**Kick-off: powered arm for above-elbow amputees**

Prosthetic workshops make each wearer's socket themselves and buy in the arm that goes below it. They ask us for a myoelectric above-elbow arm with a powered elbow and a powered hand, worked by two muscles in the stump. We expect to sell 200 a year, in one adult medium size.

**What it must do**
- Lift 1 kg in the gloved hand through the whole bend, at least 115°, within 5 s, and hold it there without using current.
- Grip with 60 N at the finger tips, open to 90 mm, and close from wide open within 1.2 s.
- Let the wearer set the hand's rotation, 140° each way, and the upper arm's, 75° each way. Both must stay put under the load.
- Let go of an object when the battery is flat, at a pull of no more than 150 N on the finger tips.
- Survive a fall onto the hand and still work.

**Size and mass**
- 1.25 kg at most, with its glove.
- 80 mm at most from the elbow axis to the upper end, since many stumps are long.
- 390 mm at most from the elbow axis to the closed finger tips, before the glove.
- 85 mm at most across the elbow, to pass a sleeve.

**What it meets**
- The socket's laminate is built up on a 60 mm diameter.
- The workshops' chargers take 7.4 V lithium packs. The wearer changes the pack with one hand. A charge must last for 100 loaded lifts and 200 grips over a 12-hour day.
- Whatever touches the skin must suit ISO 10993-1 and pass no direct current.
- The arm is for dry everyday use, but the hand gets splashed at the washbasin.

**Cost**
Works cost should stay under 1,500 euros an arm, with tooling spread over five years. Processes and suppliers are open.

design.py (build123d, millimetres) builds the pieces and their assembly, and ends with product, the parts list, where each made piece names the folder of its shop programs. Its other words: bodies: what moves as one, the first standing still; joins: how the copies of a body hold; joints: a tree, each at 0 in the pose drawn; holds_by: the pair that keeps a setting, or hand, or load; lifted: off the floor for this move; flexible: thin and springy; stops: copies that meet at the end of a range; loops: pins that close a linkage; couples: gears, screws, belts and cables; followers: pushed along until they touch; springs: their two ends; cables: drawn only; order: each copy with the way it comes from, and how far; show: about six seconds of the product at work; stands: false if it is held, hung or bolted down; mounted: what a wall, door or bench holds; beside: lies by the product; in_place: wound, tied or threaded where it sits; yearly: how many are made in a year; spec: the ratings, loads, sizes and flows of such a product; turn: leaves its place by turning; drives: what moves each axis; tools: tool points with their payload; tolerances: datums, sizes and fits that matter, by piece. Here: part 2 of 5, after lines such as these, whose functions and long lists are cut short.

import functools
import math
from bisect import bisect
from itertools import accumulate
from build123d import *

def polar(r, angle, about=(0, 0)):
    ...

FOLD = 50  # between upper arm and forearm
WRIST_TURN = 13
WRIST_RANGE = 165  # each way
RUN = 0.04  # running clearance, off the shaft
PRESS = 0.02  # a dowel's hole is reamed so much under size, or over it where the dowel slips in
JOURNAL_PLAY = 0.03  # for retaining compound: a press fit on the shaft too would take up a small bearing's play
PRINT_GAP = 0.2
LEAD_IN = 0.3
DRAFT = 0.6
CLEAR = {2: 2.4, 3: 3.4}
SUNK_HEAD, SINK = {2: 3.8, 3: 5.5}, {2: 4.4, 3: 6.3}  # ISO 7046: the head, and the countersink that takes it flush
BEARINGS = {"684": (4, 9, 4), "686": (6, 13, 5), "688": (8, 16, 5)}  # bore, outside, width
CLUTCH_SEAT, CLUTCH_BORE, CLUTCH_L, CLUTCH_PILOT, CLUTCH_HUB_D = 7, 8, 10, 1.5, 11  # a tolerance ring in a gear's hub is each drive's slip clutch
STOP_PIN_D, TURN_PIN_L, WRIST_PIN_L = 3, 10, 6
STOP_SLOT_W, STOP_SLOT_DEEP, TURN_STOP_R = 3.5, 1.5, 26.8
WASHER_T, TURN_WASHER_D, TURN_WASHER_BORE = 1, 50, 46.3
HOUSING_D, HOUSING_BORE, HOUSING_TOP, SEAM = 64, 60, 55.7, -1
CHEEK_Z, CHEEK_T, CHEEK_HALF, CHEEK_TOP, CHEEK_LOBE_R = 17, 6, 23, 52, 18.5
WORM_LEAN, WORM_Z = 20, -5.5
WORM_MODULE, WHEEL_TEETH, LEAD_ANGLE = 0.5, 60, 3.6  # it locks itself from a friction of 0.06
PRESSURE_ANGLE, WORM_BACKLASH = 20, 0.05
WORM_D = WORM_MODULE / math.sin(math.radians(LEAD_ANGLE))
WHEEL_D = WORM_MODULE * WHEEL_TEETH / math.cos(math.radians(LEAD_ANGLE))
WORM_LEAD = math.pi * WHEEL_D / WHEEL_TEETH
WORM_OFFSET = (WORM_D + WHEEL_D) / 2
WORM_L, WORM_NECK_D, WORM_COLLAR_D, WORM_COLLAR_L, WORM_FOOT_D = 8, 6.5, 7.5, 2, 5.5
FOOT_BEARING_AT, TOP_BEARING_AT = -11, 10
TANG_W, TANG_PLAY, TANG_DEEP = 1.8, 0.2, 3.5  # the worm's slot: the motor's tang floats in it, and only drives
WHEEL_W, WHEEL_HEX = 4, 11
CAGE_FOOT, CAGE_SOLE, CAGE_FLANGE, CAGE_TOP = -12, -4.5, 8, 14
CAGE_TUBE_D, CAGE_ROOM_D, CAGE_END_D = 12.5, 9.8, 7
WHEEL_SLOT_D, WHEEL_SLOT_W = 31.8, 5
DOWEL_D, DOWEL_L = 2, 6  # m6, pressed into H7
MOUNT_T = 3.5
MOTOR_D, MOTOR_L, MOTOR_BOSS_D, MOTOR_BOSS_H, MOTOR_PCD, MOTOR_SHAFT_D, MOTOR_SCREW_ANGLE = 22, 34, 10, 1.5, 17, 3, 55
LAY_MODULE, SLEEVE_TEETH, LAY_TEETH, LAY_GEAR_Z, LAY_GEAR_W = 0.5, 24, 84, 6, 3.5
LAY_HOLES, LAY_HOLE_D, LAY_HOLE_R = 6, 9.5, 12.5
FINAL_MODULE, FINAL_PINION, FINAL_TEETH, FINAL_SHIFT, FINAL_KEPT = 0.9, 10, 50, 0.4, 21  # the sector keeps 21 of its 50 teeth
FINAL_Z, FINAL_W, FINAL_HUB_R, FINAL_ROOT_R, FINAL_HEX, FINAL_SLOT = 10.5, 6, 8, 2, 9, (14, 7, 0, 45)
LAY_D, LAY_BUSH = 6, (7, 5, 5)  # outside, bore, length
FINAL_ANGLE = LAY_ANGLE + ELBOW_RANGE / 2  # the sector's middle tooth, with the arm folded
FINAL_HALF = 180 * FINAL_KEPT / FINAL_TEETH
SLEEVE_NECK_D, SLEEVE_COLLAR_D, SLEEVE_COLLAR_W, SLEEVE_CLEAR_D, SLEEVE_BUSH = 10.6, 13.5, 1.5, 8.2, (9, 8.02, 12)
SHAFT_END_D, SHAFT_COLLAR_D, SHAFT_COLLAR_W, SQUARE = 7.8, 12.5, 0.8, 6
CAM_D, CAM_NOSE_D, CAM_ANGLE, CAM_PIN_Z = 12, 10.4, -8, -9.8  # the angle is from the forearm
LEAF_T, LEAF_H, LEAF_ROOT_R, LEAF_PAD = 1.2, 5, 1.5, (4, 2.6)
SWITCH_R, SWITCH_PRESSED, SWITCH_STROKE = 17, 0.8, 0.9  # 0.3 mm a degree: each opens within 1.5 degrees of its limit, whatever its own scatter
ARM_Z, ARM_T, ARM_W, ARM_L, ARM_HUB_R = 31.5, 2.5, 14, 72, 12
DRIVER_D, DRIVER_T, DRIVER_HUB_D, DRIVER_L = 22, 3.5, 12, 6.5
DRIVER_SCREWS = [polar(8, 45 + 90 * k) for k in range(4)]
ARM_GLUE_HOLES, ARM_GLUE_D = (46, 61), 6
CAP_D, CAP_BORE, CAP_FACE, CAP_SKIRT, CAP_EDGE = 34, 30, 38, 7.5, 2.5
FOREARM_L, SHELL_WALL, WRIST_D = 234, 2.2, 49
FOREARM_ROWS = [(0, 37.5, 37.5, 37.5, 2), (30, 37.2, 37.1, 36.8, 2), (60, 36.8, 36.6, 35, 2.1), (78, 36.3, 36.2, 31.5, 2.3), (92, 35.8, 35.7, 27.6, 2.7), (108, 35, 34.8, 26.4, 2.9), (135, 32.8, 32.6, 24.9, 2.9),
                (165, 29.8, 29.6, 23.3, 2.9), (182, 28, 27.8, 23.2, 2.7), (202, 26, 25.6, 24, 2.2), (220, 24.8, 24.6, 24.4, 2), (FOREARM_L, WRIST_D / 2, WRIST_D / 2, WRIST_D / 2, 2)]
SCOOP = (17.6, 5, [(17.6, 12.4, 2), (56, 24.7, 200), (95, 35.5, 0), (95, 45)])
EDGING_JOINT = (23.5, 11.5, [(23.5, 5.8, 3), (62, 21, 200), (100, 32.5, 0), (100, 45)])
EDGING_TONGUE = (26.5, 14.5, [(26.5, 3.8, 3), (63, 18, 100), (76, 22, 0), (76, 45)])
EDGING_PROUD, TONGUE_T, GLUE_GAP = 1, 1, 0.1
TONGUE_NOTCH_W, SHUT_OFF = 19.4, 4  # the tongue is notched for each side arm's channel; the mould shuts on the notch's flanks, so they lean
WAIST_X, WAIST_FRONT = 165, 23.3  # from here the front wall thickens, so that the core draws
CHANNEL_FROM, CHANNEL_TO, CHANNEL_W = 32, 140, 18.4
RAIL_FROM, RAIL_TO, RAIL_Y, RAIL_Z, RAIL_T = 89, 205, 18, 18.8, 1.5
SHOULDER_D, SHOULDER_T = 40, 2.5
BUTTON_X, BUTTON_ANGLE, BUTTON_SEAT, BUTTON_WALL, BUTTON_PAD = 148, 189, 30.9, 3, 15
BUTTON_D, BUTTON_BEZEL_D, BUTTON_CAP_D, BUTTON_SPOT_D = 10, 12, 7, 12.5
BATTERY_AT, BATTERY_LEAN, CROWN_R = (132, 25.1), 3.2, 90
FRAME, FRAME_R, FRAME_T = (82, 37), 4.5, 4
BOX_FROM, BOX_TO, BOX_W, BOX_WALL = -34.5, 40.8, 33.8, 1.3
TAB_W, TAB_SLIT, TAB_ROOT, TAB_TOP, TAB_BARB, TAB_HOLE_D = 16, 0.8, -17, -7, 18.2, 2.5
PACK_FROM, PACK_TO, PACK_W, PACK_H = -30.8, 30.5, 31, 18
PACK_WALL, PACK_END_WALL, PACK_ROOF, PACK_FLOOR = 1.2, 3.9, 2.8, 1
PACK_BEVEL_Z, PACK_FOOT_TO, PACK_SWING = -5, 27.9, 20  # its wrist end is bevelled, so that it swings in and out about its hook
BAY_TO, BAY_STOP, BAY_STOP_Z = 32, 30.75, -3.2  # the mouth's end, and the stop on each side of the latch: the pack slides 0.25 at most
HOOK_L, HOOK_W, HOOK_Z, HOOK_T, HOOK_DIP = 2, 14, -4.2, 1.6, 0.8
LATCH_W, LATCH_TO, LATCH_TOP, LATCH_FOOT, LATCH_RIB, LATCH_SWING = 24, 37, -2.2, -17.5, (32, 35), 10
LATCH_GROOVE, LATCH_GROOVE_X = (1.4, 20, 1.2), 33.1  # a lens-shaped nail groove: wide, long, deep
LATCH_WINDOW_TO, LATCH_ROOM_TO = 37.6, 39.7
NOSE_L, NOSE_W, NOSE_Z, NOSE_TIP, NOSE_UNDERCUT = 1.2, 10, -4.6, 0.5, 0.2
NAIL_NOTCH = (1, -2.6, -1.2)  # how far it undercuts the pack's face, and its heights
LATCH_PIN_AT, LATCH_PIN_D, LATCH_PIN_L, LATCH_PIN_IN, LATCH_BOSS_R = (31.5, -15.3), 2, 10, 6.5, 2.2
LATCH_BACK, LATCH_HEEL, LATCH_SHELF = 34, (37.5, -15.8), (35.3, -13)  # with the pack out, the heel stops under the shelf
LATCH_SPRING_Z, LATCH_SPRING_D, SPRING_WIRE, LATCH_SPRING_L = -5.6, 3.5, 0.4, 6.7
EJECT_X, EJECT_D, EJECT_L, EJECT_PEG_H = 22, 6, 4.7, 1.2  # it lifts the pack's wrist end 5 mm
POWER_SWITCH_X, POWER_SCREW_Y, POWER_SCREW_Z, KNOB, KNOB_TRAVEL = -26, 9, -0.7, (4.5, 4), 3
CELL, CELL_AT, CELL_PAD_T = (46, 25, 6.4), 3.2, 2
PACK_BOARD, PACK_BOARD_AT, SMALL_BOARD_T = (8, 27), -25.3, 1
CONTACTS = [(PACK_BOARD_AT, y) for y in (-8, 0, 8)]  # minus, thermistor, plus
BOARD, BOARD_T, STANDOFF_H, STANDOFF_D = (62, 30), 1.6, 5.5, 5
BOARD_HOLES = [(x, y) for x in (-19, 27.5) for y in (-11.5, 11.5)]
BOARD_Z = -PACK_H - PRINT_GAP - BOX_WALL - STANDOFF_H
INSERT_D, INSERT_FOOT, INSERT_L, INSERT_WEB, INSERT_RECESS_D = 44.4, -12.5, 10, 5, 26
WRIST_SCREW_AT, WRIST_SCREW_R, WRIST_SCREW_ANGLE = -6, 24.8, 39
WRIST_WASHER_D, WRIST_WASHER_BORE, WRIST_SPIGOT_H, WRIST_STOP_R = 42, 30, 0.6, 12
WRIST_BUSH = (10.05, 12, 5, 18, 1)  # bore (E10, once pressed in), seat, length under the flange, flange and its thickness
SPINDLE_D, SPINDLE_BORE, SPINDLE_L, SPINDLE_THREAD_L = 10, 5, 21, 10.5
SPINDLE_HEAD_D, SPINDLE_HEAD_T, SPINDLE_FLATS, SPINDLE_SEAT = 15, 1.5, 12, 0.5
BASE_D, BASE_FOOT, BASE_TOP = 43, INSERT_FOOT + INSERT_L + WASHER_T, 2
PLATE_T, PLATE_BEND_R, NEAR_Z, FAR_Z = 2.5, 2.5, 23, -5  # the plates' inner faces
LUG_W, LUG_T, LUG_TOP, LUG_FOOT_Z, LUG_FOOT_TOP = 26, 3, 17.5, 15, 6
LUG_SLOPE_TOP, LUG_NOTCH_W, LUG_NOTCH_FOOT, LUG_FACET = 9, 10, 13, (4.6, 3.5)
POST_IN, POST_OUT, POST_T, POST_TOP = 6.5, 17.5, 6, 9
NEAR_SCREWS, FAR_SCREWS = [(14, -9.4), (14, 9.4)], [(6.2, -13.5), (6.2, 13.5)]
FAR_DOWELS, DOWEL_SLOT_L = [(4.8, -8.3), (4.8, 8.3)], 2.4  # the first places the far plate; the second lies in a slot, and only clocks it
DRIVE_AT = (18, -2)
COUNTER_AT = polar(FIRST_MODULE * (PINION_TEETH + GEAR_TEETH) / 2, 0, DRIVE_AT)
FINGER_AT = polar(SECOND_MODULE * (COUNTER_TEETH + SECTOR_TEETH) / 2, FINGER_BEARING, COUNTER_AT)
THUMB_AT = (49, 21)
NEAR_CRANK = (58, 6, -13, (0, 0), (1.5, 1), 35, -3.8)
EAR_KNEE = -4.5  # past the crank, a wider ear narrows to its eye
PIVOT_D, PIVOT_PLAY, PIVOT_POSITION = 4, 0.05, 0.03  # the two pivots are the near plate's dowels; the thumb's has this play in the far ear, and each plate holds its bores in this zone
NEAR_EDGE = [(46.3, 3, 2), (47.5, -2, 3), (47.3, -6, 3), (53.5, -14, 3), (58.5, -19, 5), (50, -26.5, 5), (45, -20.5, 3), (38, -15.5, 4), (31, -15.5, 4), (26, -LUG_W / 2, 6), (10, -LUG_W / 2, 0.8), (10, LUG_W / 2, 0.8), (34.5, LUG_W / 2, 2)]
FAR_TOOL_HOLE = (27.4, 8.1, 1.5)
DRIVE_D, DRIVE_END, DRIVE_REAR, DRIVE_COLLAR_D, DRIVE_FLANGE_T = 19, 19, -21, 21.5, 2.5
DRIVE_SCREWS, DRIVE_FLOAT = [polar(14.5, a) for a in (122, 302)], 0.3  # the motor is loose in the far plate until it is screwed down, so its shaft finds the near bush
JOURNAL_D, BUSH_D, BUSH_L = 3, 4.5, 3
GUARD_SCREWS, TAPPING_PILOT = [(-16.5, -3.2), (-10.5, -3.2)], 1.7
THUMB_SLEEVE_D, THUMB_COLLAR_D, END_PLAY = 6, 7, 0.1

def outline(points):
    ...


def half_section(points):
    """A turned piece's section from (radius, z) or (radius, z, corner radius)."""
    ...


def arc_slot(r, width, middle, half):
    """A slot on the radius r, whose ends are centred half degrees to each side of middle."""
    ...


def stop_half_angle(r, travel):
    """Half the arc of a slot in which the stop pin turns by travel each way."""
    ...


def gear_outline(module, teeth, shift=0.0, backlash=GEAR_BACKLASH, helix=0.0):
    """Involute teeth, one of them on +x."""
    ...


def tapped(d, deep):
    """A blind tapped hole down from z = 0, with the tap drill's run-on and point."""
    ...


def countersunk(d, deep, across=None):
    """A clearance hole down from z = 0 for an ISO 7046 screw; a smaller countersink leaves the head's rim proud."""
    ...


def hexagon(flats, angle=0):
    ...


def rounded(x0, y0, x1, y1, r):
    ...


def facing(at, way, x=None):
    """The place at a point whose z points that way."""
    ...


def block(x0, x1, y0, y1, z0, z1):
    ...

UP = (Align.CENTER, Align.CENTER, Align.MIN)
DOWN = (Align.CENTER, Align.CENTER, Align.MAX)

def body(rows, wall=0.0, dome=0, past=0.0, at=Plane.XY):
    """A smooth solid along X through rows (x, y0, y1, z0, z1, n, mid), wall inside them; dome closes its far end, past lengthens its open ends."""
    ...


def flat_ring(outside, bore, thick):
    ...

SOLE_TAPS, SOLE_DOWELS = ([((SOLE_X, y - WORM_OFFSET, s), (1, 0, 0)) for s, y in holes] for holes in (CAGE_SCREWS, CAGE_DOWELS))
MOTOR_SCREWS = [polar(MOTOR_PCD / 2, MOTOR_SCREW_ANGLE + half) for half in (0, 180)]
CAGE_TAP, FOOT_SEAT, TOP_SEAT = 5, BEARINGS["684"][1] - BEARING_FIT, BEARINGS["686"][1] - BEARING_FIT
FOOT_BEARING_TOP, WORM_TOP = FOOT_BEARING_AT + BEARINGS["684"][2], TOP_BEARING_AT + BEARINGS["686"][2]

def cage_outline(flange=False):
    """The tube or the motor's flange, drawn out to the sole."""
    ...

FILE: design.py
def make_worm_cage():
    """Two dowels in its sole set the worm's centre distance."""
    foot_r, top_r = FOOT_SEAT / 2, TOP_SEAT / 2
    with BuildPart() as cage:
        with Locations((0, 0, CAGE_FOOT)):
            Cylinder(CAGE_TUBE_D / 2, CAGE_SOLE - CAGE_FOOT, align=UP)
        extrude(Pos(0, 0, CAGE_SOLE) * cage_outline(), CAGE_FLANGE - CAGE_SOLE, dir=(0, 0, 1))
        extrude(Pos(0, 0, CAGE_FLANGE) * cage_outline(flange=True), CAGE_TOP - CAGE_FLANGE, dir=(0, 0, 1))
        revolve(half_section([(0, CAGE_FOOT), (CAGE_END_D / 2, CAGE_FOOT), (CAGE_END_D / 2, FOOT_BEARING_AT), (foot_r, FOOT_BEARING_AT), (foot_r, FOOT_BEARING_TOP), (CAGE_ROOM_D / 2, FOOT_BEARING_TOP),
                              (CAGE_ROOM_D / 2, TOP_BEARING_AT), (top_r, TOP_BEARING_AT), (top_r, CAGE_TOP - LEAD_IN), (top_r + LEAD_IN, CAGE_TOP), (0, CAGE_TOP)]), Axis.Z, mode=Mode.SUBTRACT)
        with Locations((0, -WORM_OFFSET, 0)):
            Cylinder(WHEEL_SLOT_D / 2, WHEEL_SLOT_W, rotation=(0, 90, 0), mode=Mode.SUBTRACT)
        with Locations(*[(x, y, CAGE_FLANGE) for x, y in MOTOR_SCREWS]):
            Cylinder(CLEAR[2] / 2, CAGE_TOP - CAGE_FLANGE, align=UP, mode=Mode.SUBTRACT)
        with Locations(*[facing(*hole) for hole in SOLE_TAPS]):
            add(tapped(3, CAGE_TAP), mode=Mode.SUBTRACT)
        with Locations(*[facing(*hole) for hole in SOLE_DOWELS]):
            Cylinder(DOWEL_D / 2, DOWEL_L / 2 + 0.5, align=DOWN, mode=Mode.SUBTRACT)
    return cage.part


MOUNT_INSIDE = [(BEARINGS["686"][1] / 2 + RUN, 0), (BEARINGS["686"][1] / 2 + RUN, WORM_TOP - CAGE_TOP), (MOTOR_BOSS_D / 2 + RUN, WORM_TOP - CAGE_TOP), (MOTOR_BOSS_D / 2 + RUN, MOUNT_T)]


def make_motor_mount():
    """It centres the motor on the top bearing, and backs that bearing's outer ring; the motor's screws pass through it and the cage's flange."""
    with BuildPart() as mount:
        revolve(half_section([(MOTOR_D / 2, MOUNT_T), (MOTOR_D / 2, 0), *MOUNT_INSIDE]), Axis.Z)
        with Locations(*MOTOR_SCREWS):
            Hole(CLEAR[2] / 2)
    return mount.part


WORM_TIP_R, WORM_ROOT_R = WORM_D / 2 + WORM_MODULE, WORM_D / 2 - 1.25 * WORM_MODULE
WORM_GAP = lambda r: WORM_LEAD / 2 + (2 * r - WORM_D) * math.tan(math.radians(PRESSURE_ANGLE))  # the groove's width on a radius
FOOT_JOURNAL_R, TOP_JOURNAL_R = ((BEARINGS[size][0] - JOURNAL_PLAY) / 2 for size in ("684", "686"))
WORM_BLANK = [(FOOT_JOURNAL_R - LEAD_IN, FOOT_BEARING_AT), (FOOT_JOURNAL_R, FOOT_BEARING_AT + LEAD_IN), (FOOT_JOURNAL_R, FOOT_BEARING_TOP), (WORM_FOOT_D / 2, FOOT_BEARING_TOP),
              (WORM_FOOT_D / 2, -WORM_L / 2 - 1.5), (WORM_TIP_R - 1, -WORM_L / 2 - 0.6), (WORM_TIP_R, -WORM_L / 2 + 0.4), (WORM_TIP_R, WORM_L / 2), (WORM_NECK_D / 2, WORM_L / 2),
              (WORM_NECK_D / 2, TOP_BEARING_AT - WORM_COLLAR_L), (WORM_COLLAR_D / 2, TOP_BEARING_AT - WORM_COLLAR_L), (WORM_COLLAR_D / 2, TOP_BEARING_AT),
              (TOP_JOURNAL_R, TOP_BEARING_AT), (TOP_JOURNAL_R, WORM_TOP - LEAD_IN), (TOP_JOURNAL_R - LEAD_IN, WORM_TOP)]


@functools.cache
def make_worm():
    """One start, right-handed; the motor's tang lies in the slot at its top."""
    over = WORM_TIP_R + 0.1
    gap = half_section([(WORM_ROOT_R, -WORM_GAP(WORM_ROOT_R) / 2), (over, -WORM_GAP(over) / 2), (over, WORM_GAP(over) / 2), (WORM_ROOT_R, WORM_GAP(WORM_ROOT_R) / 2)])
    turn = Solid.sweep(gap, Edge.make_helix(WORM_LEAD, WORM_LEAD, WORM_D / 2), is_frenet=True)
    with BuildPart() as worm:
        revolve(half_section([(0, FOOT_BEARING_AT), *WORM_BLANK, (0, WORM_TOP)]), Axis.Z)
        for k in range(-4, 4):
            add(Pos(0, 0, k * WORM_LEAD) * turn, mode=Mode.SUBTRACT)
        with Locations((0, 0, WORM_TOP)):
            Box(2 * WORM_NECK_D, TANG_W, TANG_DEEP, align=DOWN, mode=Mode.SUBTRACT)
    return worm.part


WHEEL_TWIST = math.degrees(WHEEL_W * math.tan(math.radians(LEAD_ANGLE)) / (WHEEL_D / 2))


def make_worm_wheel():
    """The hob cuts no throat, so the wheel is run in against its worm until the flanks have bedded"""
    teeth = Pos(0, 0, -WHEEL_W / 2) * Rot(0, 0, -WHEEL_TWIST / 2) * gear_outline(WORM_MODULE, WHEEL_TEETH, backlash=WORM_BACKLASH, helix=LEAD_ANGLE)
    with BuildPart() as wheel:
        add(Solid.extrude_linear_with_rotation(teeth, (0, 0, 0), (0, 0, WHEEL_W), WHEEL_TWIST))
        extrude(hexagon(WHEEL_HEX), WHEEL_W, both=True, mode=Mode.SUBTRACT)
    return wheel.part


LAY_GEAR_TOP, SHAFT_COLLAR_Z = LAY_GEAR_Z + LAY_GEAR_W, FINAL_Z - SHAFT_COLLAR_W
SLEEVE_FOOT, SLEEVE_SHOULDER, SLEEVE_TEETH_Z = WORM_Z - WHEEL_W / 2, WORM_Z + WHEEL_W / 2, (LAY_GEAR_Z - 0.5, SHAFT_COLLAR_Z - END_PLAY)
SLEEVE_SEAT_R = WHEEL_HEX / 2 + 0.7
SLEEVE_OUTSIDE = [(WHEEL_HEX / 2 - 0.2, SLEEVE_FOOT), (SLEEVE_SEAT_R, SLEEVE_FOOT + 0.9), (SLEEVE_SEAT_R, SLEEVE_SHOULDER), (SLEEVE_COLLAR_D / 2, SLEEVE_SHOULDER), (SLEEVE_COLLAR_D / 2, SLEEVE_SHOULDER + SLEEVE_COLLAR_W),
                  (SLEEVE_NECK_D / 2, SLEEVE_SHOULDER + SLEEVE_COLLAR_W), (SLEEVE_NECK_D / 2, SLEEVE_TEETH_Z[0])]
SLEEVE_INSIDE = [(SLEEVE_BUSH[0] / 2 + 0.2, SLEEVE_FOOT), (SLEEVE_BUSH[0] / 2, SLEEVE_FOOT + 0.2), (SLEEVE_BUSH[0] / 2, SLEEVE_FOOT + SLEEVE_BUSH[2]), (SLEEVE_CLEAR_D / 2, SLEEVE_FOOT + SLEEVE_BUSH[2])]


def make_wheel_pinion():
    """It carries the worm wheel on a hexagon, and runs loose on the elbow shaft; z as in the elbow."""
    low, high = SLEEVE_TEETH_Z
    with BuildPart() as pinion:
        revolve(half_section([(0, SLEEVE_FOOT), *SLEEVE_OUTSIDE, (0, low)]), Axis.Z)
        extrude(Pos(0, 0, low) * gear_outline(LAY_MODULE, SLEEVE_TEETH), high - low, dir=(0, 0, 1))
        with BuildSketch(Plane.XY.offset(SLEEVE_FOOT)):
            Circle(SLEEVE_COLLAR_D)
            add(hexagon(WHEEL_HEX + PRESS), mode=Mode.SUBTRACT)
        extrude(amount=WHEEL_W, mode=Mode.SUBTRACT)
        revolve(half_section([(0, SLEEVE_FOOT), *SLEEVE_INSIDE, (SLEEVE_CLEAR_D / 2, high), (0, high)]), Axis.Z, mode=Mode.SUBTRACT)
    return pinion.part


def clutch_bore(length):
    """From the hub's end: the tolerance ring's seat, and the pilot that centres the teeth on the shaft."""
    seat, pilot = CLUTCH_BORE / 2, (CLUTCH_SEAT + RUN) / 2
    return [(seat + LEAD_IN, -length), (seat, LEAD_IN - length), (seat, -CLUTCH_PILOT), (pilot, -CLUTCH_PILOT), (pilot, 0)]


def clutch_hub(wide, length):
    return [(CLUTCH_HUB_D / 2, -length), (CLUTCH_HUB_D / 2, -wide, 0.5)]


def clutch_gear(module, teeth, wide, length, holes=()):
    """z = 0 is its toothed face, and its hub points down."""
    with BuildPart() as gear:
        with BuildSketch():
            add(gear_outline(module, teeth))
            for x, y, d in holes:
                with Locations((x, y)):
                    Circle(d / 2, mode=Mode.SUBTRACT)
        extrude(amount=-wide)
        revolve(half_section([(0, -length), *clutch_hub(wide, length), (CLUTCH_HUB_D / 2 + 1, -wide), (0, -wide)]), Axis.Z)
        revolve(half_section([(0, -length), *clutch_bore(length), (0, 0)]), Axis.Z, mode=Mode.SUBTRACT)
    return gear.part


LAY_GEAR = (LAY_MODULE, LAY_TEETH, LAY_GEAR_W, CLUTCH_PILOT + CLUTCH_L, [(*polar(LAY_HOLE_R, 360 * k / LAY_HOLES), LAY_HOLE_D) for k in range(LAY_HOLES)])


def make_lay_gear():
    return clutch_gear(*LAY_GEAR)


LAY_JOURNAL_R, LAY_SHOULDER, LAY_END = (LAY_BUSH[1] - RUN) / 2, CHEEK_Z - END_PLAY, CHEEK_Z + LAY_BUSH[2]
LAY_TEETH_Z, LAY_SEAT_FROM = (LAY_GEAR_TOP, FINAL_Z + FINAL_W + 0.1), LAY_GEAR_TOP - CLUTCH_PILOT - CLUTCH_L - 0.5


def lay_end(side):
    return [(r, side * z) for r, z in ((LAY_JOURNAL_R - LEAD_IN, LAY_END), (LAY_JOURNAL_R, LAY_END - LEAD_IN), (LAY_JOURNAL_R, LAY_SHOULDER), (LAY_D / 2, LAY_SHOULDER))]


LAY_FAR = [*lay_end(-1), (LAY_D / 2, LAY_SEAT_FROM - 2), (CLUTCH_SEAT / 2, LAY_SEAT_FROM), (CLUTCH_SEAT / 2, LAY_TEETH_Z[0])]
LAY_NEAR = [*lay_end(1), (LAY_D / 2, LAY_TEETH_Z[1])]


def make_layshaft():
    """z as in the elbow; a cone leads the tolerance ring onto its seat."""
    low, high = LAY_TEETH_Z
    with BuildPart() as shaft:
        revolve(half_section([(0, -LAY_END), *LAY_FAR, *LAY_NEAR[::-1], (0, LAY_END)]), Axis.Z)
        extrude(Pos(0, 0, low) * gear_outline(FINAL_MODULE, FINAL_PINION, FINAL_SHIFT), high - low, dir=(0, 0, 1))
    return shaft.part


FINAL_TIP_R = FINAL_MODULE * (FINAL_TEETH / 2 + 1 - FINAL_SHIFT)


def elbow_sector_blank():
    """Its flanks are radial, and meet the hard stops."""
    rim, hub = ([polar(r, a) for a in angles] for r, angles in ((FINAL_TIP_R, (-FINAL_HALF, 0, FINAL_HALF)), (FINAL_HUB_R, (FINAL_HALF, 180, -FINAL_HALF))))
    blank = Face(Wire([Edge.make_three_point_arc(*rim), Edge.make_line(rim[-1], hub[0]), Edge.make_three_point_arc(*hub), Edge.make_line(hub[-1], rim[0])]))
    return blank.fillet_2d(FINAL_ROOT_R, blank.vertices().sort_by_distance((0, 0, 0))[:2])


def make_elbow_sector():
    with BuildPart() as sector:
        with BuildSketch():
            add(elbow_sector_blank())
            add(gear_outline(FINAL_MODULE, FINAL_TEETH, -FINAL_SHIFT), mode=Mode.INTERSECT)
            add([hexagon(FINAL_HEX), arc_slot(*FINAL_SLOT)], mode=Mode.SUBTRACT)
        extrude(amount=FINAL_W)
    return sector.part


CAM_L, CAM_NOSE_L, CAM_BORE = CHEEK_Z + SLEEVE_FOOT - END_PLAY, 0.4, BEARINGS["688"][0]


def cam_outline():
    """The hub, the leaf, and the pad at its end that presses the plungers."""
    (long, wide), half, r = LEAF_PAD, LEAF_T / 2, LEAF_ROOT_R
    root, neck = math.sqrt((CAM_D / 2 + r) ** 2 - (half + r) ** 2), SWITCH_R - long / 2
    blend = math.degrees(math.atan2(half + r, root))
    side = [(root, half), (neck - 2, half), (neck, wide / 2), (neck + long, wide / 2)]
    points = [*((x, -y) for x, y in side), *side[::-1]]
    fillets = [Edge.make_three_point_arc((root, s * half), polar(r, s * (225 + blend / 2), (root, s * (half + r))), polar(CAM_D / 2, s * blend)) for s in (1, -1)]
    return Face(Wire([*(Edge.make_line(a, b) for a, b in zip(points, points[1:])), *fillets, Edge.make_three_point_arc(*(polar(CAM_D / 2, a) for a in (blend, 180, -blend)))]))


def make_limit_cam():
    """z = 0 lies on the far bearing's inner ring. The leaf gives way if the arm runs on to a hard stop, and saves the switch."""
    with BuildPart() as cam:
        Cylinder(CAM_NOSE_D / 2, CAM_NOSE_L, align=UP)
        with Locations((0, 0, CAM_NOSE_L)):
            Cylinder(CAM_D / 2, CAM_L - CAM_NOSE_L, align=UP)
        extrude(Pos(0, 0, CAM_NOSE_L) * cam_outline(), LEAF_H, dir=(0, 0, 1))
        Hole(CAM_BORE / 2)
        with Locations((0, 0, CHEEK_Z + CAM_PIN_Z)):
            Cylinder(DOWEL_D / 2, 2 * CAM_D, rotation=(90, 0, 0), mode=Mode.SUBTRACT)
    return cam.part


SHAFT_END, SHAFT_TAP = ARM_Z - 2 * END_PLAY, 7  # it ends short of the side arms, so that the forearm comes off
SQUARE_FROM, JOURNAL_END, SHAFT_R = ARM_Z - DRIVER_L, CHEEK_Z + BEARINGS["688"][2] + 0.5, (BEARINGS["688"][0] - JOURNAL_PLAY) / 2
SHAFT_HEX_R, SHAFT_HEX_ANGLE = FINAL_HEX / 2 + 0.6, FINAL_ANGLE + FOLD


def shaft_end(side):
    return [(r, side * z) for r, z in ((SHAFT_END_D / 2 - 1, SHAFT_END), (SHAFT_END_D / 2, SHAFT_END - 1), (SHAFT_END_D / 2, JOURNAL_END + 0.5), (SHAFT_R, JOURNAL_END))]


SHAFT_FAR = [*shaft_end(-1), (SHAFT_R, SHAFT_COLLAR_Z), (SHAFT_COLLAR_D / 2, SHAFT_COLLAR_Z)]
SHAFT_NEAR = [*shaft_end(1), (SHAFT_R, CHEEK_Z), (SHAFT_HEX_R - 0.5, CHEEK_Z), (SHAFT_HEX_R, CHEEK_Z - 0.5), (SHAFT_HEX_R, FINAL_Z), (SHAFT_COLLAR_D / 2, FINAL_Z)]
CAM_PIN_HOLE = ((*polar(SHAFT_R, CAM_ANGLE + 90), CAM_PIN_Z), (*polar(1, CAM_ANGLE + 90), 0))


def make_elbow_shaft():
    """x runs along the forearm. The sector is pressed on its hexagon and the drivers on its squares, so that none has play."""
    with BuildPart() as shaft:
        revolve(half_section([(0, -SHAFT_END), *SHAFT_FAR, *SHAFT_NEAR[::-1], (0, SHAFT_END)]), Axis.Z)
        with BuildSketch(Plane.XY.offset(FINAL_Z)):
            Circle(SHAFT_COLLAR_D)
            add(hexagon(FINAL_HEX + PRESS, SHAFT_HEX_ANGLE), mode=Mode.SUBTRACT)
        extrude(amount=CHEEK_Z - FINAL_Z, mode=Mode.SUBTRACT)
        for side in (-1, 1):
            with BuildSketch(Plane.XY.offset(side * SQUARE_FROM)):
                Circle(SHAFT_COLLAR_D)
                Rectangle(SQUARE + PRESS, SQUARE + PRESS, mode=Mode.SUBTRACT)
            extrude(amount=side * (SHAFT_END - SQUARE_FROM), mode=Mode.SUBTRACT)
            with Locations(facing((0, 0, side * SHAFT_END), (0, 0, side))):
                add(tapped(3, SHAFT_TAP), mode=Mode.SUBTRACT)
        with Locations(facing(*CAM_PIN_HOLE)):
            Cylinder(DOWEL_D / 2, 2 * SHAFT_COLLAR_D, mode=Mode.SUBTRACT)
    return shaft.part


DRIVER_PROFILE = [(DRIVER_HUB_D / 2 - LEAD_IN, 0), (DRIVER_HUB_D / 2, LEAD_IN), (DRIVER_HUB_D / 2, DRIVER_L - DRIVER_T), (DRIVER_D / 2 - LEAD_IN, DRIVER_L - DRIVER_T), (DRIVER_D / 2, DRIVER_L - DRIVER_T + LEAD_IN),
                  (DRIVER_D / 2, DRIVER_L - LEAD_IN), (DRIVER_D / 2 - LEAD_IN, DRIVER_L)]


def make_arm_driver():
    """Four countersunk screws clamp a side arm on its flange; the harness winds round the far one's hub."""
    with BuildPart() as driver:
        revolve(half_section([(0, 0), *DRIVER_PROFILE, (0, DRIVER_L)]), Axis.Z)
        Box(SQUARE, SQUARE, DRIVER_L, align=UP, mode=Mode.SUBTRACT)
        with Locations(*DRIVER_SCREWS):
            Hole(1.5)
    return driver.part


def arm_outline():
    """It tapers as its channel in the shell does."""
    root = ARM_W / 2 + ARM_L * math.tan(math.radians(DRAFT))
    with BuildSketch() as arm:
        Circle(ARM_HUB_R)
        add(outline([(0, -root), (ARM_L, -ARM_W / 2, 4), (ARM_L, ARM_W / 2, 4), (0, root)]))
        fillet([v for v in arm.vertices() if 0 < v.X < ARM_HUB_R], 4)
    return arm.sketch.face()


def make_side_arm():
    with BuildPart() as arm:
        with BuildSketch():
            add(arm_outline())
            Circle(CLEAR[3] / 2, mode=Mode.SUBTRACT)
            with Locations(*[(x, 0) for x in ARM_GLUE_HOLES]):
                Circle(ARM_GLUE_D / 2, mode=Mode.SUBTRACT)
        extrude(amount=ARM_T)
        with Locations(*[(x, y, ARM_T) for x, y in DRIVER_SCREWS]):
            add(countersunk(3, ARM_T), mode=Mode.SUBTRACT)
    return arm.part


CAP_T, CAP_NOTCH_W = CAP_FACE - ARM_Z - ARM_T, ARM_W + 2


def make_elbow_cap():
    """z = 0 is the face that bears on the side arm."""
    with BuildPart() as cap:
        revolve(half_section([(0, 0), (CAP_BORE / 2, 0), (CAP_BORE / 2, -CAP_SKIRT), (CAP_D / 2, -CAP_SKIRT), (CAP_D / 2, CAP_T, CAP_EDGE), (0, CAP_T)]), Axis.Z)
        add(block(0, CAP_D, -CAP_NOTCH_W / 2, CAP_NOTCH_W / 2, -CAP_SKIRT, 0), mode=Mode.SUBTRACT)
        with Locations((0, 0, CAP_T)):
            add(countersunk(3, CAP_T), mode=Mode.SUBTRACT)
    return cap.part


# ---------------------------------------------------------------- forearm
BATTERY = Pos(*BATTERY_AT, 0) * Rot(0, 0, -BATTERY_LEAN) * Rot(-90, 0, 0)
WRIST = facing((FOREARM_L, 0, 0), (1, 0, 0), (0, 1, 0))  # z toward the hand, x to the front
WRIST_SCREWS = [((*polar(1, 90 * k + 90 - WRIST_SCREW_ANGLE), 0)) for k in range(4)]  # the ways out
BUTTON = facing((BUTTON_X, *polar(BUTTON_SEAT, 90 - BUTTON_ANGLE)), (0, *polar(1, 90 - BUTTON_ANGLE)), (1, 0, 0)) * Rot(0, DRAFT, 0)


@functools.cache
def forearm_form(wall=0.0, past=0.0):
    drawn = lambda x, front: min(front, WAIST_FRONT - (x - WAIST_X) * math.tan(math.radians(DRAFT))) if wall > 0 and x > WAIST_X else front
    rows = [(x, -half, half, -back, drawn(x, front), (full, 2), 0) for x, half, back, front, full in FOREARM_ROWS]
    return body(rows, wall, past=past, at=Plane(origin=(0, 0, 0), x_dir=(1, 0, 0), z_dir=(0, 1, 0)))


def scoop(line):
    """All that lies on the elbow's side of one of the scoop's lines."""
    r, back, front = line
    with BuildPart() as room:
        with BuildSketch():
            add(outline([(-10, -45), (back, -45), (back, 0), (r, 0), *front, (-10, 45)]))
            add(Face(Wire([Edge.make_three_point_arc((0, -r), polar(r, -45), (r, 0)), Edge.make_line((r, 0), (0, 0)), Edge.make_line((0, 0), (0, -r))])))
        extrude(amount=45, both=True)
    return room.part


def drafted(x0, x1, y0, y1, z0, z1, grows):
    """A bar with this section at x0; toward x1 it grows (1) or shrinks (-1) by the draft."""
    more = grows * abs(x1 - x0) * math.tan(math.radians(DRAFT))
    return Solid.make_loft([(Plane.YZ.offset(x) * Pos((y0 + y1) / 2, (z0 + z1) / 2) * Face.make_rect(abs(y1 - y0) + 2 * d, abs(z1 - z0) + 2 * d)).outer_wire() for x, d in ((x0, 0), (x1, more))], ruled=True)


def arm_slots(to=ARM_L + 1):
    half, top = ARM_W / 2 + GLUE_GAP, ARM_Z + ARM_T + GLUE_GAP
    more = ARM_L * math.tan(math.radians(DRAFT))
    return [drafted(0, to, -half - more, half + more, side * 25, side * (top + more), -1) for side in (-1, 1)]


def rails():
    return [drafted(RAIL_FROM, RAIL_TO, RAIL_Y, 45, side * (RAIL_Z - RAIL_T / 2), side * (RAIL_Z + RAIL_T / 2), 1) for side in (-1, 1)]


@functools.cache
def shell_room():
    """All that the mould's long core fills, up to the wrist insert's shoulder."""
    with BuildPart() as ribs:  # channels for the side arms, rails under the battery box and a pad for the button's nut
        for side in (-1, 1):
            add(drafted(CHANNEL_FROM, CHANNEL_TO, -CHANNEL_W / 2, CHANNEL_W / 2, side * ARM_Z, side * 45, 1))
        add(arm_slots(CHANNEL_TO + 1), mode=Mode.SUBTRACT)
        add(rails())
        add(BUTTON * block(-BUTTON_PAD / 2, 2 * BUTTON_PAD, -BUTTON_PAD / 2, BUTTON_PAD / 2, -BUTTON_WALL, 5))
    with BuildPart() as room:
        add(forearm_form(SHELL_WALL, 1))
        split(bisect_by=Plane.YZ.offset(FOREARM_L + INSERT_FOOT - SHOULDER_T), keep=Keep.BOTTOM)
        add(ribs.part, mode=Mode.SUBTRACT)
        add([*arm_slots(), scoop(EDGING_JOINT)])
    return room.part

def wrist_seat(beyond=0.0):
    """The insert's seat, and the bore of its shoulder."""
    seat = (INSERT_D + PRINT_GAP) / 2
    mouth = seat - INSERT_FOOT * math.tan(math.radians(DRAFT))
    profile = [(0, INSERT_FOOT - SHOULDER_T), (SHOULDER_D / 2, INSERT_FOOT - SHOULDER_T), (SHOULDER_D / 2, INSERT_FOOT), (seat, INSERT_FOOT), (mouth, -LEAD_IN), (mouth + LEAD_IN, 0), (mouth + LEAD_IN, beyond), (0, beyond)]
    return WRIST * Solid.revolve(half_section(profile), 360, Axis.Z)


def battery_window():
    with BuildPart() as window:
        with BuildSketch(Plane(BATTERY).offset(-FRAME_T)):
            RectangleRounded(FRAME[0] + PRINT_GAP, FRAME[1] + PRINT_GAP, FRAME_R + PRINT_GAP / 2)
        extrude(amount=10, taper=-BATTERY_LEAN - DRAFT)
    return window.part


def shell_blank():
    """As it leaves the mould."""
    with BuildPart() as blank:
        add(forearm_form())
        for room in (shell_room(), wrist_seat(1), battery_window()):
            add(room, mode=Mode.SUBTRACT)
    return blank.part


SHELL_HOLES = [WRIST * facing((x * WRIST_SCREW_R, y * WRIST_SCREW_R, WRIST_SCREW_AT), (x, y, 0)) for x, y, _ in WRIST_SCREWS]


@functools.cache
def make_forearm_shell():
    with BuildPart() as shell:
        add(shell_blank())
        with Locations(*SHELL_HOLES):
            add(countersunk(3, 4, SUNK_HEAD[3]), mode=Mode.SUBTRACT)
        with Locations(BUTTON):
            Cylinder(BUTTON_SPOT_D / 2, 3, align=UP, mode=Mode.SUBTRACT)
            Cylinder(BUTTON_D / 2 + GLUE_GAP, BUTTON_WALL + 1, align=DOWN, mode=Mode.SUBTRACT)
    return shell.part


@functools.cache
def edging_room():
    """What lies inside the edging: the scoop, the housing at full bend, and the side arms."""
    with BuildPart() as room:
        add(forearm_form(SHELL_WALL + GLUE_GAP + TONGUE_T, 1))
        add([scoop(SCOOP), *arm_slots(CHANNEL_FROM)])
        with Locations(Rot(0, 0, FOLD) * Rot(0, 90, 0)):
            Cylinder(HOUSING_D / 2 + 1, HOUSING_TOP, align=UP)
    return room.part


@functools.cache
def edging_reach():
    """All that lies on the elbow's side of the edging's hidden edge."""
    start, narrow = SCOOP[0], TONGUE_NOTCH_W / 2
    wide = narrow + (ARM_L - start) * math.tan(math.radians(SHUT_OFF))
    with BuildPart() as reach:
        add(scoop(EDGING_TONGUE))
        extrude(outline([(start, -narrow), (ARM_L, -wide), (ARM_L, wide), (start, narrow)]), 50, both=True, mode=Mode.SUBTRACT)
        add(scoop(EDGING_JOINT))
    return reach.part


@functools.cache
def make_edging():
    with BuildPart() as shell:
        add(forearm_form(-3, 2))
        add(forearm_form(SHELL_WALL + GLUE_GAP, 3), mode=Mode.SUBTRACT)
        add(scoop(EDGING_JOINT), mode=Mode.SUBTRACT)
    with BuildPart() as edging:
        add(forearm_form(-EDGING_PROUD))
        add(edging_reach(), mode=Mode.INTERSECT)
        add(edging_room(), mode=Mode.SUBTRACT)
        add(shell.part, mode=Mode.SUBTRACT)
    return edging.part


# ---------------------------------------------------------------- battery box and pack
def crown():
    return Solid.make_cylinder(CROWN_R, 120, Plane(origin=(-60, 0, -CROWN_R), x_dir=(0, 0, -1), z_dir=(1, 0, 0)))


def box_outline(gap=0.0):
    x0, x1, y = BOX_FROM - gap, BOX_TO + gap, BOX_W / 2 + gap
    return outline([(x0, -y, 1), (x1, -y, FRAME_R + gap), (x1, y, FRAME_R + gap), (x0, y, 1)])


BAY_FLOOR = -PACK_H - PRINT_GAP
EJECT_SEAT = -PACK_H - EJECT_L


def across_bay(points, wide):
    """An outline in x and z, drawn out to both sides of the middle."""
    return Solid.extrude(Pos(0, wide / 2) * (Plane.XZ * outline(points)), (0, -wide, 0))


def make_battery_box():
    """A tab in each side snaps under the shell's rail, and the pack blocks both; with the pack out they are drawn in by their holes, and the box lifts out with the board."""
    side_wall, start, (heel_x, heel_z), (shelf_x, shelf_z) = BOX_W / 2, PACK_FROM - PRINT_GAP, LATCH_HEEL, LATCH_SHELF
    bay = [(start, 1), (start, BAY_FLOOR), (PACK_FOOT_TO + 0.6, BAY_FLOOR), (BAY_STOP, -9), (BAY_STOP, BAY_STOP_Z), (BAY_TO, BAY_STOP_Z + BAY_TO - BAY_STOP), (BAY_TO, 1)]
    latch_room = [(0, 1), (0, BAY_FLOOR), (heel_x + 1, BAY_FLOOR), (heel_x + 1, heel_z + END_PLAY), (shelf_x, heel_z + END_PLAY), (shelf_x, shelf_z), (LATCH_ROOM_TO, shelf_z + LATCH_ROOM_TO - shelf_x),
                  (LATCH_ROOM_TO, LATCH_TOP + PRINT_GAP), (LATCH_WINDOW_TO, LATCH_TOP + PRINT_GAP), (LATCH_WINDOW_TO, 1)]
    with BuildPart() as barbs:
        with BuildSketch(Plane.YZ):
            for side in (-1, 1):
                add(outline([(side * y, z) for y, z in ((side_wall, TAB_TOP), (TAB_BARB, TAB_TOP), (TAB_BARB, TAB_TOP - 1.8), (side_wall, TAB_TOP - 5))]))
        extrude(amount=TAB_W / 2, both=True)
        add([BATTERY.inverse() * Pos(0, -PRINT_GAP, z) * rail for rail, z in zip(rails(), (1, -1))], mode=Mode.SUBTRACT)
    with BuildPart() as box:
        with BuildSketch(Plane.XY.offset(-FRAME_T)):
            RectangleRounded(*FRAME, FRAME_R)
        extrude(amount=FRAME_T + 1)
        add(crown(), mode=Mode.INTERSECT)
        extrude(Pos(0, 0, -FRAME_T) * box_outline(), -BAY_FLOOR + BOX_WALL - FRAME_T, dir=(0, 0, -1))
        with Locations((EJECT_X, 0, EJECT_SEAT - BOX_WALL)):
            Cylinder(EJECT_D / 2 + 0.5 + BOX_WALL, EJECT_L + BOX_WALL, align=UP)
        add([across_bay(bay, PACK_W + 2 * PRINT_GAP), across_bay(latch_room, LATCH_W + 2 * PRINT_GAP)], mode=Mode.SUBTRACT)
        add(block(PACK_FROM - HOOK_L - PRINT_GAP, 0, -HOOK_W / 2 - PRINT_GAP, HOOK_W / 2 + PRINT_GAP, HOOK_Z - HOOK_DIP, HOOK_Z + HOOK_T + PRINT_GAP), mode=Mode.SUBTRACT)
        with Locations((EJECT_X, 0, EJECT_SEAT)):  # the eject spring's well and peg
            Cylinder(EJECT_D / 2 + 0.5, EJECT_L, align=UP, mode=Mode.SUBTRACT)
            Cylinder(EJECT_D / 2 - SPRING_WIRE - GLUE_GAP, EJECT_PEG_H, align=UP)
        with BuildSketch(Plane.XZ):
            with Locations((0, (TAB_ROOT + TAB_TOP + TAB_SLIT) / 2)):
                Rectangle(TAB_W + 2 * TAB_SLIT, TAB_TOP + TAB_SLIT - TAB_ROOT)
            with Locations((0, (TAB_ROOT + TAB_TOP) / 2)):
                Rectangle(TAB_W, TAB_TOP - TAB_ROOT, mode=Mode.SUBTRACT)
        extrude(amount=BOX_W, both=True, mode=Mode.SUBTRACT)
        add(barbs.part)
        with Locations((0, 0, TAB_TOP - 3.5)):
            Cylinder(TAB_HOLE_D / 2, 2 * BOX_W, rotation=(90, 0, 0), mode=Mode.SUBTRACT)
        with Locations((LATCH_PIN_AT[0], 0, LATCH_PIN_AT[1])):
            Cylinder((LATCH_PIN_D + GLUE_GAP) / 2, 2 * BOX_W, rotation=(90, 0, 0), mode=Mode.SUBTRACT)
        with Locations(*[(x, y, BAY_FLOOR) for x, y in CONTACTS]):
            Cylinder(1.4, BOX_WALL, align=DOWN, mode=Mode.SUBTRACT)
        with Locations(*[(x, y, BOARD_Z) for x, y in BOARD_HOLES]):
            Cylinder(STANDOFF_D / 2, STANDOFF_H, align=UP)
            Cylinder(TAPPING_PILOT / 2, STANDOFF_H, align=UP, mode=Mode.SUBTRACT)
    return box.part


def make_battery_latch():
    """It rocks on its pins, so it can't cock. The pack's foot slides down its ramp and tips it back; its catch is undercut, and the pack can't push it open."""
    (pin_x, pin_z), (heel_x, heel_z), (wide, long, deep) = LATCH_PIN_AT, LATCH_HEEL, LATCH_GROOVE
    tip = (PACK_TO - NOSE_L, NOSE_Z - NOSE_UNDERCUT + NOSE_TIP)
    on_ramp = (PACK_TO, tip[1] * (1 - NOSE_L / (LATCH_RIB[0] - tip[0])))
    with BuildPart() as latch:
        add(across_bay([on_ramp, (PACK_TO, -9), (pin_x - LATCH_BOSS_R, pin_z + 1), (pin_x - LATCH_BOSS_R, LATCH_FOOT, 1.5), (LATCH_BACK, LATCH_FOOT), (heel_x, LATCH_FOOT + 0.5), (heel_x, heel_z), (LATCH_BACK, heel_z),
                        (LATCH_BACK, -12), (LATCH_TO, -9), (LATCH_TO, LATCH_TOP), (LATCH_RIB[1], LATCH_TOP), (LATCH_RIB[1], 0), (LATCH_RIB[0], 0)], LATCH_W))
        add(across_bay([on_ramp, tip, (tip[0], NOSE_Z - NOSE_UNDERCUT), (PACK_TO, NOSE_Z)], NOSE_W))
        add(crown(), mode=Mode.INTERSECT)
        with BuildSketch(Plane.XY.offset(-deep)):
            with BuildLine():
                for side in (-1, 1):
                    ThreePointArc((LATCH_GROOVE_X, -long / 2), (LATCH_GROOVE_X + side * wide / 2, 0), (LATCH_GROOVE_X, long / 2))
            make_face()
        extrude(amount=2 * deep, dir=(0, 0, 1), mode=Mode.SUBTRACT)
        with Locations((pin_x, 0, pin_z)):
            Cylinder((LATCH_PIN_D + PRINT_GAP) / 2, LATCH_W, rotation=(90, 0, 0), mode=Mode.SUBTRACT)
        with Locations(facing((LATCH_ROOM_TO - LATCH_SPRING_L, 0, LATCH_SPRING_Z), (1, 0, 0))):
            Cylinder(LATCH_SPRING_D / 2 + 2 * PRINT_GAP, LATCH_SPRING_L, align=UP, mode=Mode.SUBTRACT)
    return latch.part


def make_latch_spring():
    """A coil spring, drawn as a tube"""
    return flat_ring(LATCH_SPRING_D, LATCH_SPRING_D - 2 * SPRING_WIRE, LATCH_SPRING_L)


def make_eject_spring():
    """A coil spring, drawn as a tube"""
    return flat_ring(EJECT_D, EJECT_D - 2 * SPRING_WIRE, EJECT_L)


PACK_ROOM = (PACK_FROM + PACK_WALL, PACK_TO - PACK_END_WALL, -PACK_W / 2 + PACK_WALL, PACK_W / 2 - PACK_WALL)


def pack_bevel():
    return across_bay([(PACK_FOOT_TO, -PACK_H), (PACK_TO + 1, -PACK_H), (PACK_TO + 1, PACK_BEVEL_Z), (PACK_TO, PACK_BEVEL_Z)], 2 * PACK_W)


def make_battery_case():
    seat, ledge, (undercut, low, high) = PACK_TO - NOSE_L - PRINT_GAP, NOSE_Z - END_PLAY, NAIL_NOTCH
    with BuildPart() as case:
        extrude(Pos(0, 0, PACK_FLOOR - PACK_H) * rounded(PACK_FROM, -PACK_W / 2, PACK_TO, PACK_W / 2, 0.6), PACK_H, dir=(0, 0, 1))
        add(crown(), mode=Mode.INTERSECT)
        add([block(*PACK_ROOM, -PACK_H, -PACK_ROOF), pack_bevel()], mode=Mode.SUBTRACT)
        add(block(PACK_FROM - HOOK_L, PACK_FROM, -HOOK_W / 2, HOOK_W / 2, HOOK_Z, HOOK_Z + HOOK_T))
        # the latch's seat, with an undercut for a finger nail
        add(across_bay([(PACK_TO, 1), (seat, 1), (seat, high), (seat - undercut, high), (seat - undercut, low), (seat, low), (seat, ledge - NOSE_UNDERCUT), (seat + PRINT_GAP, ledge - NOSE_UNDERCUT), (PACK_TO, ledge)],
                       NOSE_W + 2 * PRINT_GAP), mode=Mode.SUBTRACT)
        with Locations((POWER_SWITCH_X, 0, 0)):
            Box(KNOB[0] + 2 * PRINT_GAP, KNOB[1] + KNOB_TRAVEL + 2 * PRINT_GAP, 4 * PACK_ROOF, mode=Mode.SUBTRACT)
        with Locations(*[(POWER_SWITCH_X, y, POWER_SCREW_Z) for y in (-POWER_SCREW_Y, POWER_SCREW_Y)]):
            add(countersunk(2, PACK_ROOF), mode=Mode.SUBTRACT)
            Cylinder(SINK[2] / 2, 2, align=UP, mode=Mode.SUBTRACT)
    return case.part


def make_battery_floor():
    x0, x1, y0, y1 = PACK_ROOM
    with BuildPart() as floor:
        extrude(rounded(PACK_FROM, -PACK_W / 2, PACK_FOOT_TO, PACK_W / 2, 0.6), PACK_FLOOR, dir=(0, 0, 1))
        chamfer(floor.edges().group_by(Axis.Z)[0], 0.4)
        for y, way in ((y0, 1), (y1, -1)):  # ribs that place it in the case, and the cells between them
            add(block(CELL_AT - CELL[0] / 2, x1 - PRINT_GAP, y + way * GLUE_GAP, y + way * 1.5, PACK_FLOOR, PACK_FLOOR + 2))
        with BuildSketch():  # the contact pins slide in from the end as the pack swings down
            with Locations(*[(PACK_FROM, y) for _, y in CONTACTS]):
                SlotCenterToCenter(2 * (PACK_BOARD_AT - PACK_FROM + PRINT_GAP), 2.8)
        extrude(amount=PACK_FLOOR, mode=Mode.SUBTRACT)
    return floor.part


def make_cell_pad():
    """The case squeezes it onto the cells."""
    with BuildPart() as pad:
        with BuildSketch():
            RectangleRounded(CELL[0] - 6, CELL[1] - 5, 2)
        extrude(amount=CELL_PAD_T)
    return pad.part


def bare_board(size, thick, radius, holes=()):
    with BuildPart() as board:
        with BuildSketch():
            RectangleRounded(*size, radius)
            for x, y, d in holes:
                with Locations((x, y)):
                    Circle(d / 2, mode=Mode.SUBTRACT)
        extrude(amount=thick)
    return board.part


def make_pack_board():
    return bare_board(PACK_BOARD, SMALL_BOARD_T, 1)


def make_control_board():
    return bare_board(BOARD, BOARD_T, 2, [(x, y, 2.4) for x, y in BOARD_HOLES] + [(x, y, 1) for x, y in CONTACTS])


# ---------------------------------------------------------------- wrist
INSERT_OUTSIDE = [(INSERT_D / 2 - 0.5, 0), (INSERT_D / 2, 0.5), (INSERT_D / 2, INSERT_L - LEAD_IN), (INSERT_D / 2 - LEAD_IN, INSERT_L), (WRIST_WASHER_BORE / 2 - PRINT_GAP, INSERT_L),
                  (WRIST_WASHER_BORE / 2 - PRINT_GAP, INSERT_L + WRIST_SPIGOT_H)]
INSERT_BORE = WRIST_BUSH[1]  # H7, the standard seat of an ISO 3547 bush, which is sold over size
INSERT_INSIDE = [(INSERT_BORE / 2, INSERT_L + WRIST_SPIGOT_H), (INSERT_BORE / 2, INSERT_L - INSERT_WEB + LEAD_IN), (INSERT_BORE / 2 + LEAD_IN, INSERT_L - INSERT_WEB),
                 (INSERT_RECESS_D / 2, INSERT_L - INSERT_WEB), (INSERT_RECESS_D / 2, 0)]
INSERT_HOLES = [((x * INSERT_D / 2, y * INSERT_D / 2, WRIST_SCREW_AT - INSERT_FOOT), (x, y, 0)) for x, y, _ in WRIST_SCREWS]
INSERT_TAP, WRIST_STOP_ANGLE = 6.5, 90


def make_wrist_insert():
    with BuildPart() as insert:
        revolve(half_section(INSERT_OUTSIDE + INSERT_INSIDE), Axis.Z)
        slot = arc_slot(WRIST_STOP_R, STOP_SLOT_W, WRIST_STOP_ANGLE - WRIST_TURN, stop_half_angle(WRIST_STOP_R, WRIST_RANGE))
        extrude(Pos(0, 0, INSERT_L + WRIST_SPIGOT_H) * slot, STOP_SLOT_DEEP + WRIST_SPIGOT_H + 0.3, dir=(0, 0, -1), mode=Mode.SUBTRACT)
        with Locations(*[facing(*hole) for hole in INSERT_HOLES]):
            add(tapped(3, INSERT_TAP), mode=Mode.SUBTRACT)
    return insert.part


def make_wrist_washer():
    return flat_ring(WRIST_WASHER_D, WRIST_WASHER_BORE, WASHER_T)


SPINDLE_R = SPINDLE_D / 2


def make_wrist_spindle():
    """z = 0 is the underside of its head; the motor wires pass through it."""
    with BuildPart() as spindle:
        revolve(half_section([(SPINDLE_BORE / 2 + 0.5, -SPINDLE_L), (SPINDLE_R - 0.5, -SPINDLE_L), (SPINDLE_R, 0.5 - SPINDLE_L), (SPINDLE_R, 0), (SPINDLE_HEAD_D / 2, 0), (SPINDLE_HEAD_D / 2, SPINDLE_HEAD_T),
                              (SPINDLE_BORE / 2 + 0.5, SPINDLE_HEAD_T), (SPINDLE_BORE / 2, SPINDLE_HEAD_T - 0.5), (SPINDLE_BORE / 2, 0.5 - SPINDLE_L)]), Axis.Z)
        Box(2 * SPINDLE_HEAD_D, SPINDLE_FLATS - 2 * RUN, 3 * SPINDLE_L, mode=Mode.INTERSECT)
    return spindle.part


# ---------------------------------------------------------------- hand
BASE_POCKET = (SPINDLE_FLATS, SPINDLE_HEAD_D + 1)
LUG_HOLES = [((y, NEAR_Z, x), (0, 1, 0)) for x, y in NEAR_SCREWS]
POST_HOLES = [((y, FAR_Z, x), (0, -1, 0)) for x, y in FAR_SCREWS]
BASE_DOWELS = [((y, FAR_Z, x), (0, -1, 0)) for x, y in FAR_DOWELS]
LUG_FOOT_OUT, LUG_UNDER = BASE_D / 2, BASE_TOP - 1


def lug_facet(side):
    """The corners of the facet on one side of the lug: two on the base's face, and its apex."""
    return [Vector(side * x, y, z) for x, y, z in ((LUG_W / 2 - LUG_FACET[0], LUG_FOOT_OUT, BASE_TOP), (LUG_W / 2, LUG_FOOT_OUT - LUG_FACET[1], BASE_TOP), (LUG_W / 2, NEAR_Z, LUG_SLOPE_TOP))]


def make_hand_base():
    """z runs along the forearm from the shell's end, x toward the thumb, y toward the near plate."""
    with BuildPart() as lug:  # the near plate's lug leans out over the shell's rim
        with BuildSketch(Plane.YZ):
            add(outline([(LUG_FOOT_Z, LUG_UNDER), (LUG_FOOT_OUT, LUG_UNDER), (LUG_FOOT_OUT, BASE_TOP), (NEAR_Z, LUG_SLOPE_TOP), (NEAR_Z, LUG_TOP), (NEAR_Z - LUG_T, LUG_TOP), (NEAR_Z - LUG_T, LUG_FOOT_TOP), (LUG_FOOT_Z, LUG_FOOT_TOP)]))
        extrude(amount=LUG_W / 2, both=True)
        for side in (-1, 1):
            a, b, apex = lug_facet(side)
            split(bisect_by=Plane(origin=a, z_dir=(b - a).cross(apex - a) * side), keep=Keep.TOP)
    with BuildPart() as base:
        with BuildSketch(Plane.XY.offset(BASE_FOOT)):
            Circle(BASE_D / 2)
        extrude(amount=BASE_TOP - BASE_FOOT)
        add(lug.part)
        extrude(Pos(0, 0, LUG_UNDER) * outline([tuple(p)[:2] for side in (-1, 1) for p in lug_facet(side)[:2][::side]]), BASE_TOP - LUG_UNDER, dir=(0, 0, 1))
        add(block(DRIVE_AT[1] - LUG_NOTCH_W / 2, DRIVE_AT[1] + LUG_NOTCH_W / 2, 0, 2 * NEAR_Z, LUG_NOTCH_FOOT, LUG_TOP), mode=Mode.SUBTRACT)
        for side in (-1, 1):  # the far plate's posts
            add(block(side * POST_IN, side * POST_OUT, FAR_Z, FAR_Z + POST_T, BASE_TOP, POST_TOP))
        with Locations(*[facing(*hole) for hole in LUG_HOLES + POST_HOLES]):
            Cylinder(1.5, POST_T, align=DOWN, mode=Mode.SUBTRACT)
        with Locations(*[facing(*hole) for hole in BASE_DOWELS]):
            Cylinder(DOWEL_D / 2, POST_T, align=DOWN, mode=Mode.SUBTRACT)
        with BuildSketch(Plane.XY.offset(SPINDLE_SEAT)):
            RectangleRounded(*BASE_POCKET, 2.2)
        extrude(amount=BASE_TOP - SPINDLE_SEAT, mode=Mode.SUBTRACT)
        Hole(SPINDLE_D / 2)
        with Locations((*polar(WRIST_STOP_R, WRIST_STOP_ANGLE), BASE_TOP)):
            Hole((STOP_PIN_D - PRESS) / 2)
    return base.part


def crank_lengths(crank):
    """The straight between the two bends of a thumb ear, and how far the crank reaches."""
    *_, angle, offset = crank
    a, r = math.radians(angle), PLATE_BEND_R + PLATE_T / 2
    straight = (abs(offset) - 2 * r * (1 - math.cos(a))) / math.sin(a)
    return straight, 2 * r * math.sin(a) + straight * math.cos(a)


def ear_place(crank):
    return Pos(*THUMB_AT) * Rot(0, 0, crank[0])


def ear_side(half, flare, longer):
    """One side of a thumb ear, from its knee to its tip."""
    wide = half + flare
    tip = half * math.tan((math.atan2(wide, EAR_KNEE) - math.acos(half / math.hypot(wide, EAR_KNEE))) / 2)
    return [*([(EAR_KNEE + longer, wide, 2)] if flare else []), (half + longer, tip, half)]


def ear_corners(crank, longer=0.0):
    """A thumb ear about its pivot; longer is what it needs more in the flat."""
    half, start, (outer, inner), (fork_back, fork_r) = crank[1:5]
    inner_side = [(u, -v, r) for u, v, r in ear_side(half, inner, longer)[::-1]]
    return [(start - 1.5, half + outer, 1), *ear_side(half, outer, longer), *inner_side, (start - fork_back, -half - inner, fork_r)]


def palm_outline(edge, crank, longer=0.0):
    """A palm plate seen along the pivots."""
    return outline([*edge, *((*tuple((ear_place(crank) * Pos(u, v)).position)[:2], r) for u, v, r in ear_corners(crank, longer))])


def crank_line(crank, t):
    """A thumb ear seen from the side, t above its middle."""
    _, half, start, *_, angle, offset = crank
    reach, way, mid, r = crank_lengths(crank)[1], math.copysign(1, offset), PLATE_T / 2, PLATE_BEND_R + PLATE_T / 2
    slant = math.tan(math.radians(angle) / 2)
    return [(start - 0.5, mid + t), (start + (r - way * t) * slant, mid + t, r - way * t), (start + reach - (r + way * t) * slant, mid + t + offset, r + way * t), (2 * half, mid + t + offset)]


def palm_plate(edge, crank, screws, outer, holes):
    """The flat part lies from z = 0 to its thickness; outer is the z of the face with the countersinks."""
    half, start, flares = crank[1:4]
    with BuildPart() as ear:
        extrude(half_section(crank_line(crank, -PLATE_T / 2) + crank_line(crank, PLATE_T / 2)[::-1]), half + max(flares), both=True)
        with BuildSketch(Plane.XY.offset(-20)):
            add(outline(ear_corners(crank)))
        extrude(amount=40, mode=Mode.INTERSECT)
    with BuildPart() as plate:
        extrude(palm_outline(edge, crank), PLATE_T, dir=(0, 0, 1))
        add(ear_place(crank) * block(start - 0.5, 2 * half, -half - flares[1] - 0.5, half + flares[0] + 0.5, 0, PLATE_T), mode=Mode.SUBTRACT)
        add(ear_place(crank) * ear.part)
        with BuildSketch():
            for x, y, d in holes:
                with Locations((x, y)):
                    Circle(d / 2)
        extrude(amount=20, both=True, mode=Mode.SUBTRACT)
        with Locations(*[facing((x, y, outer), (0, 0, 1 if outer else -1)) for x, y in screws]):
            add(countersunk(3, PLATE_T), mode=Mode.SUBTRACT)
    return plate.part


FLANGE_SCREWS = [(DRIVE_AT[0] + x, DRIVE_AT[1] + y) for x, y in DRIVE_SCREWS]
GUARD_HOLES = [(FINGER_AT[0] + x, FINGER_AT[1] + y) for x, y in GUARD_SCREWS]
NEAR_HOLES = [(*DRIVE_AT, BUSH_D), (*COUNTER_AT, BUSH_D), (*FINGER_AT, PIVOT_D + PRESS), (*THUMB_AT, PIVOT_D - PRESS)]
FAR_HOLES = [(*COUNTER_AT, BUSH_D), (*FINGER_AT, PIVOT_D - PRESS), (*THUMB_AT, PIVOT_D + PIVOT_PLAY), (*FAR_DOWELS[0], DOWEL_D + PRESS)]
FAR_DRILLED, FAR_WINDOW = [FAR_TOOL_HOLE, *((x, y, CLEAR[2]) for x, y in GUARD_HOLES)], (*DRIVE_AT, DRIVE_D + DRIVE_FLOAT)


def make_near_palm_plate():
    return palm_plate(NEAR_EDGE, NEAR_CRANK, NEAR_SCREWS, PLATE_T, NEAR_HOLES)


def dowel_slot():
    """It points at the first dowel."""
    with BuildSketch() as slot:
        with Locations(FAR_DOWELS[1]):
            SlotOverall(DOWEL_SLOT_L, DOWEL_D + PRESS, rotation=90)
    return slot.sketch.face()
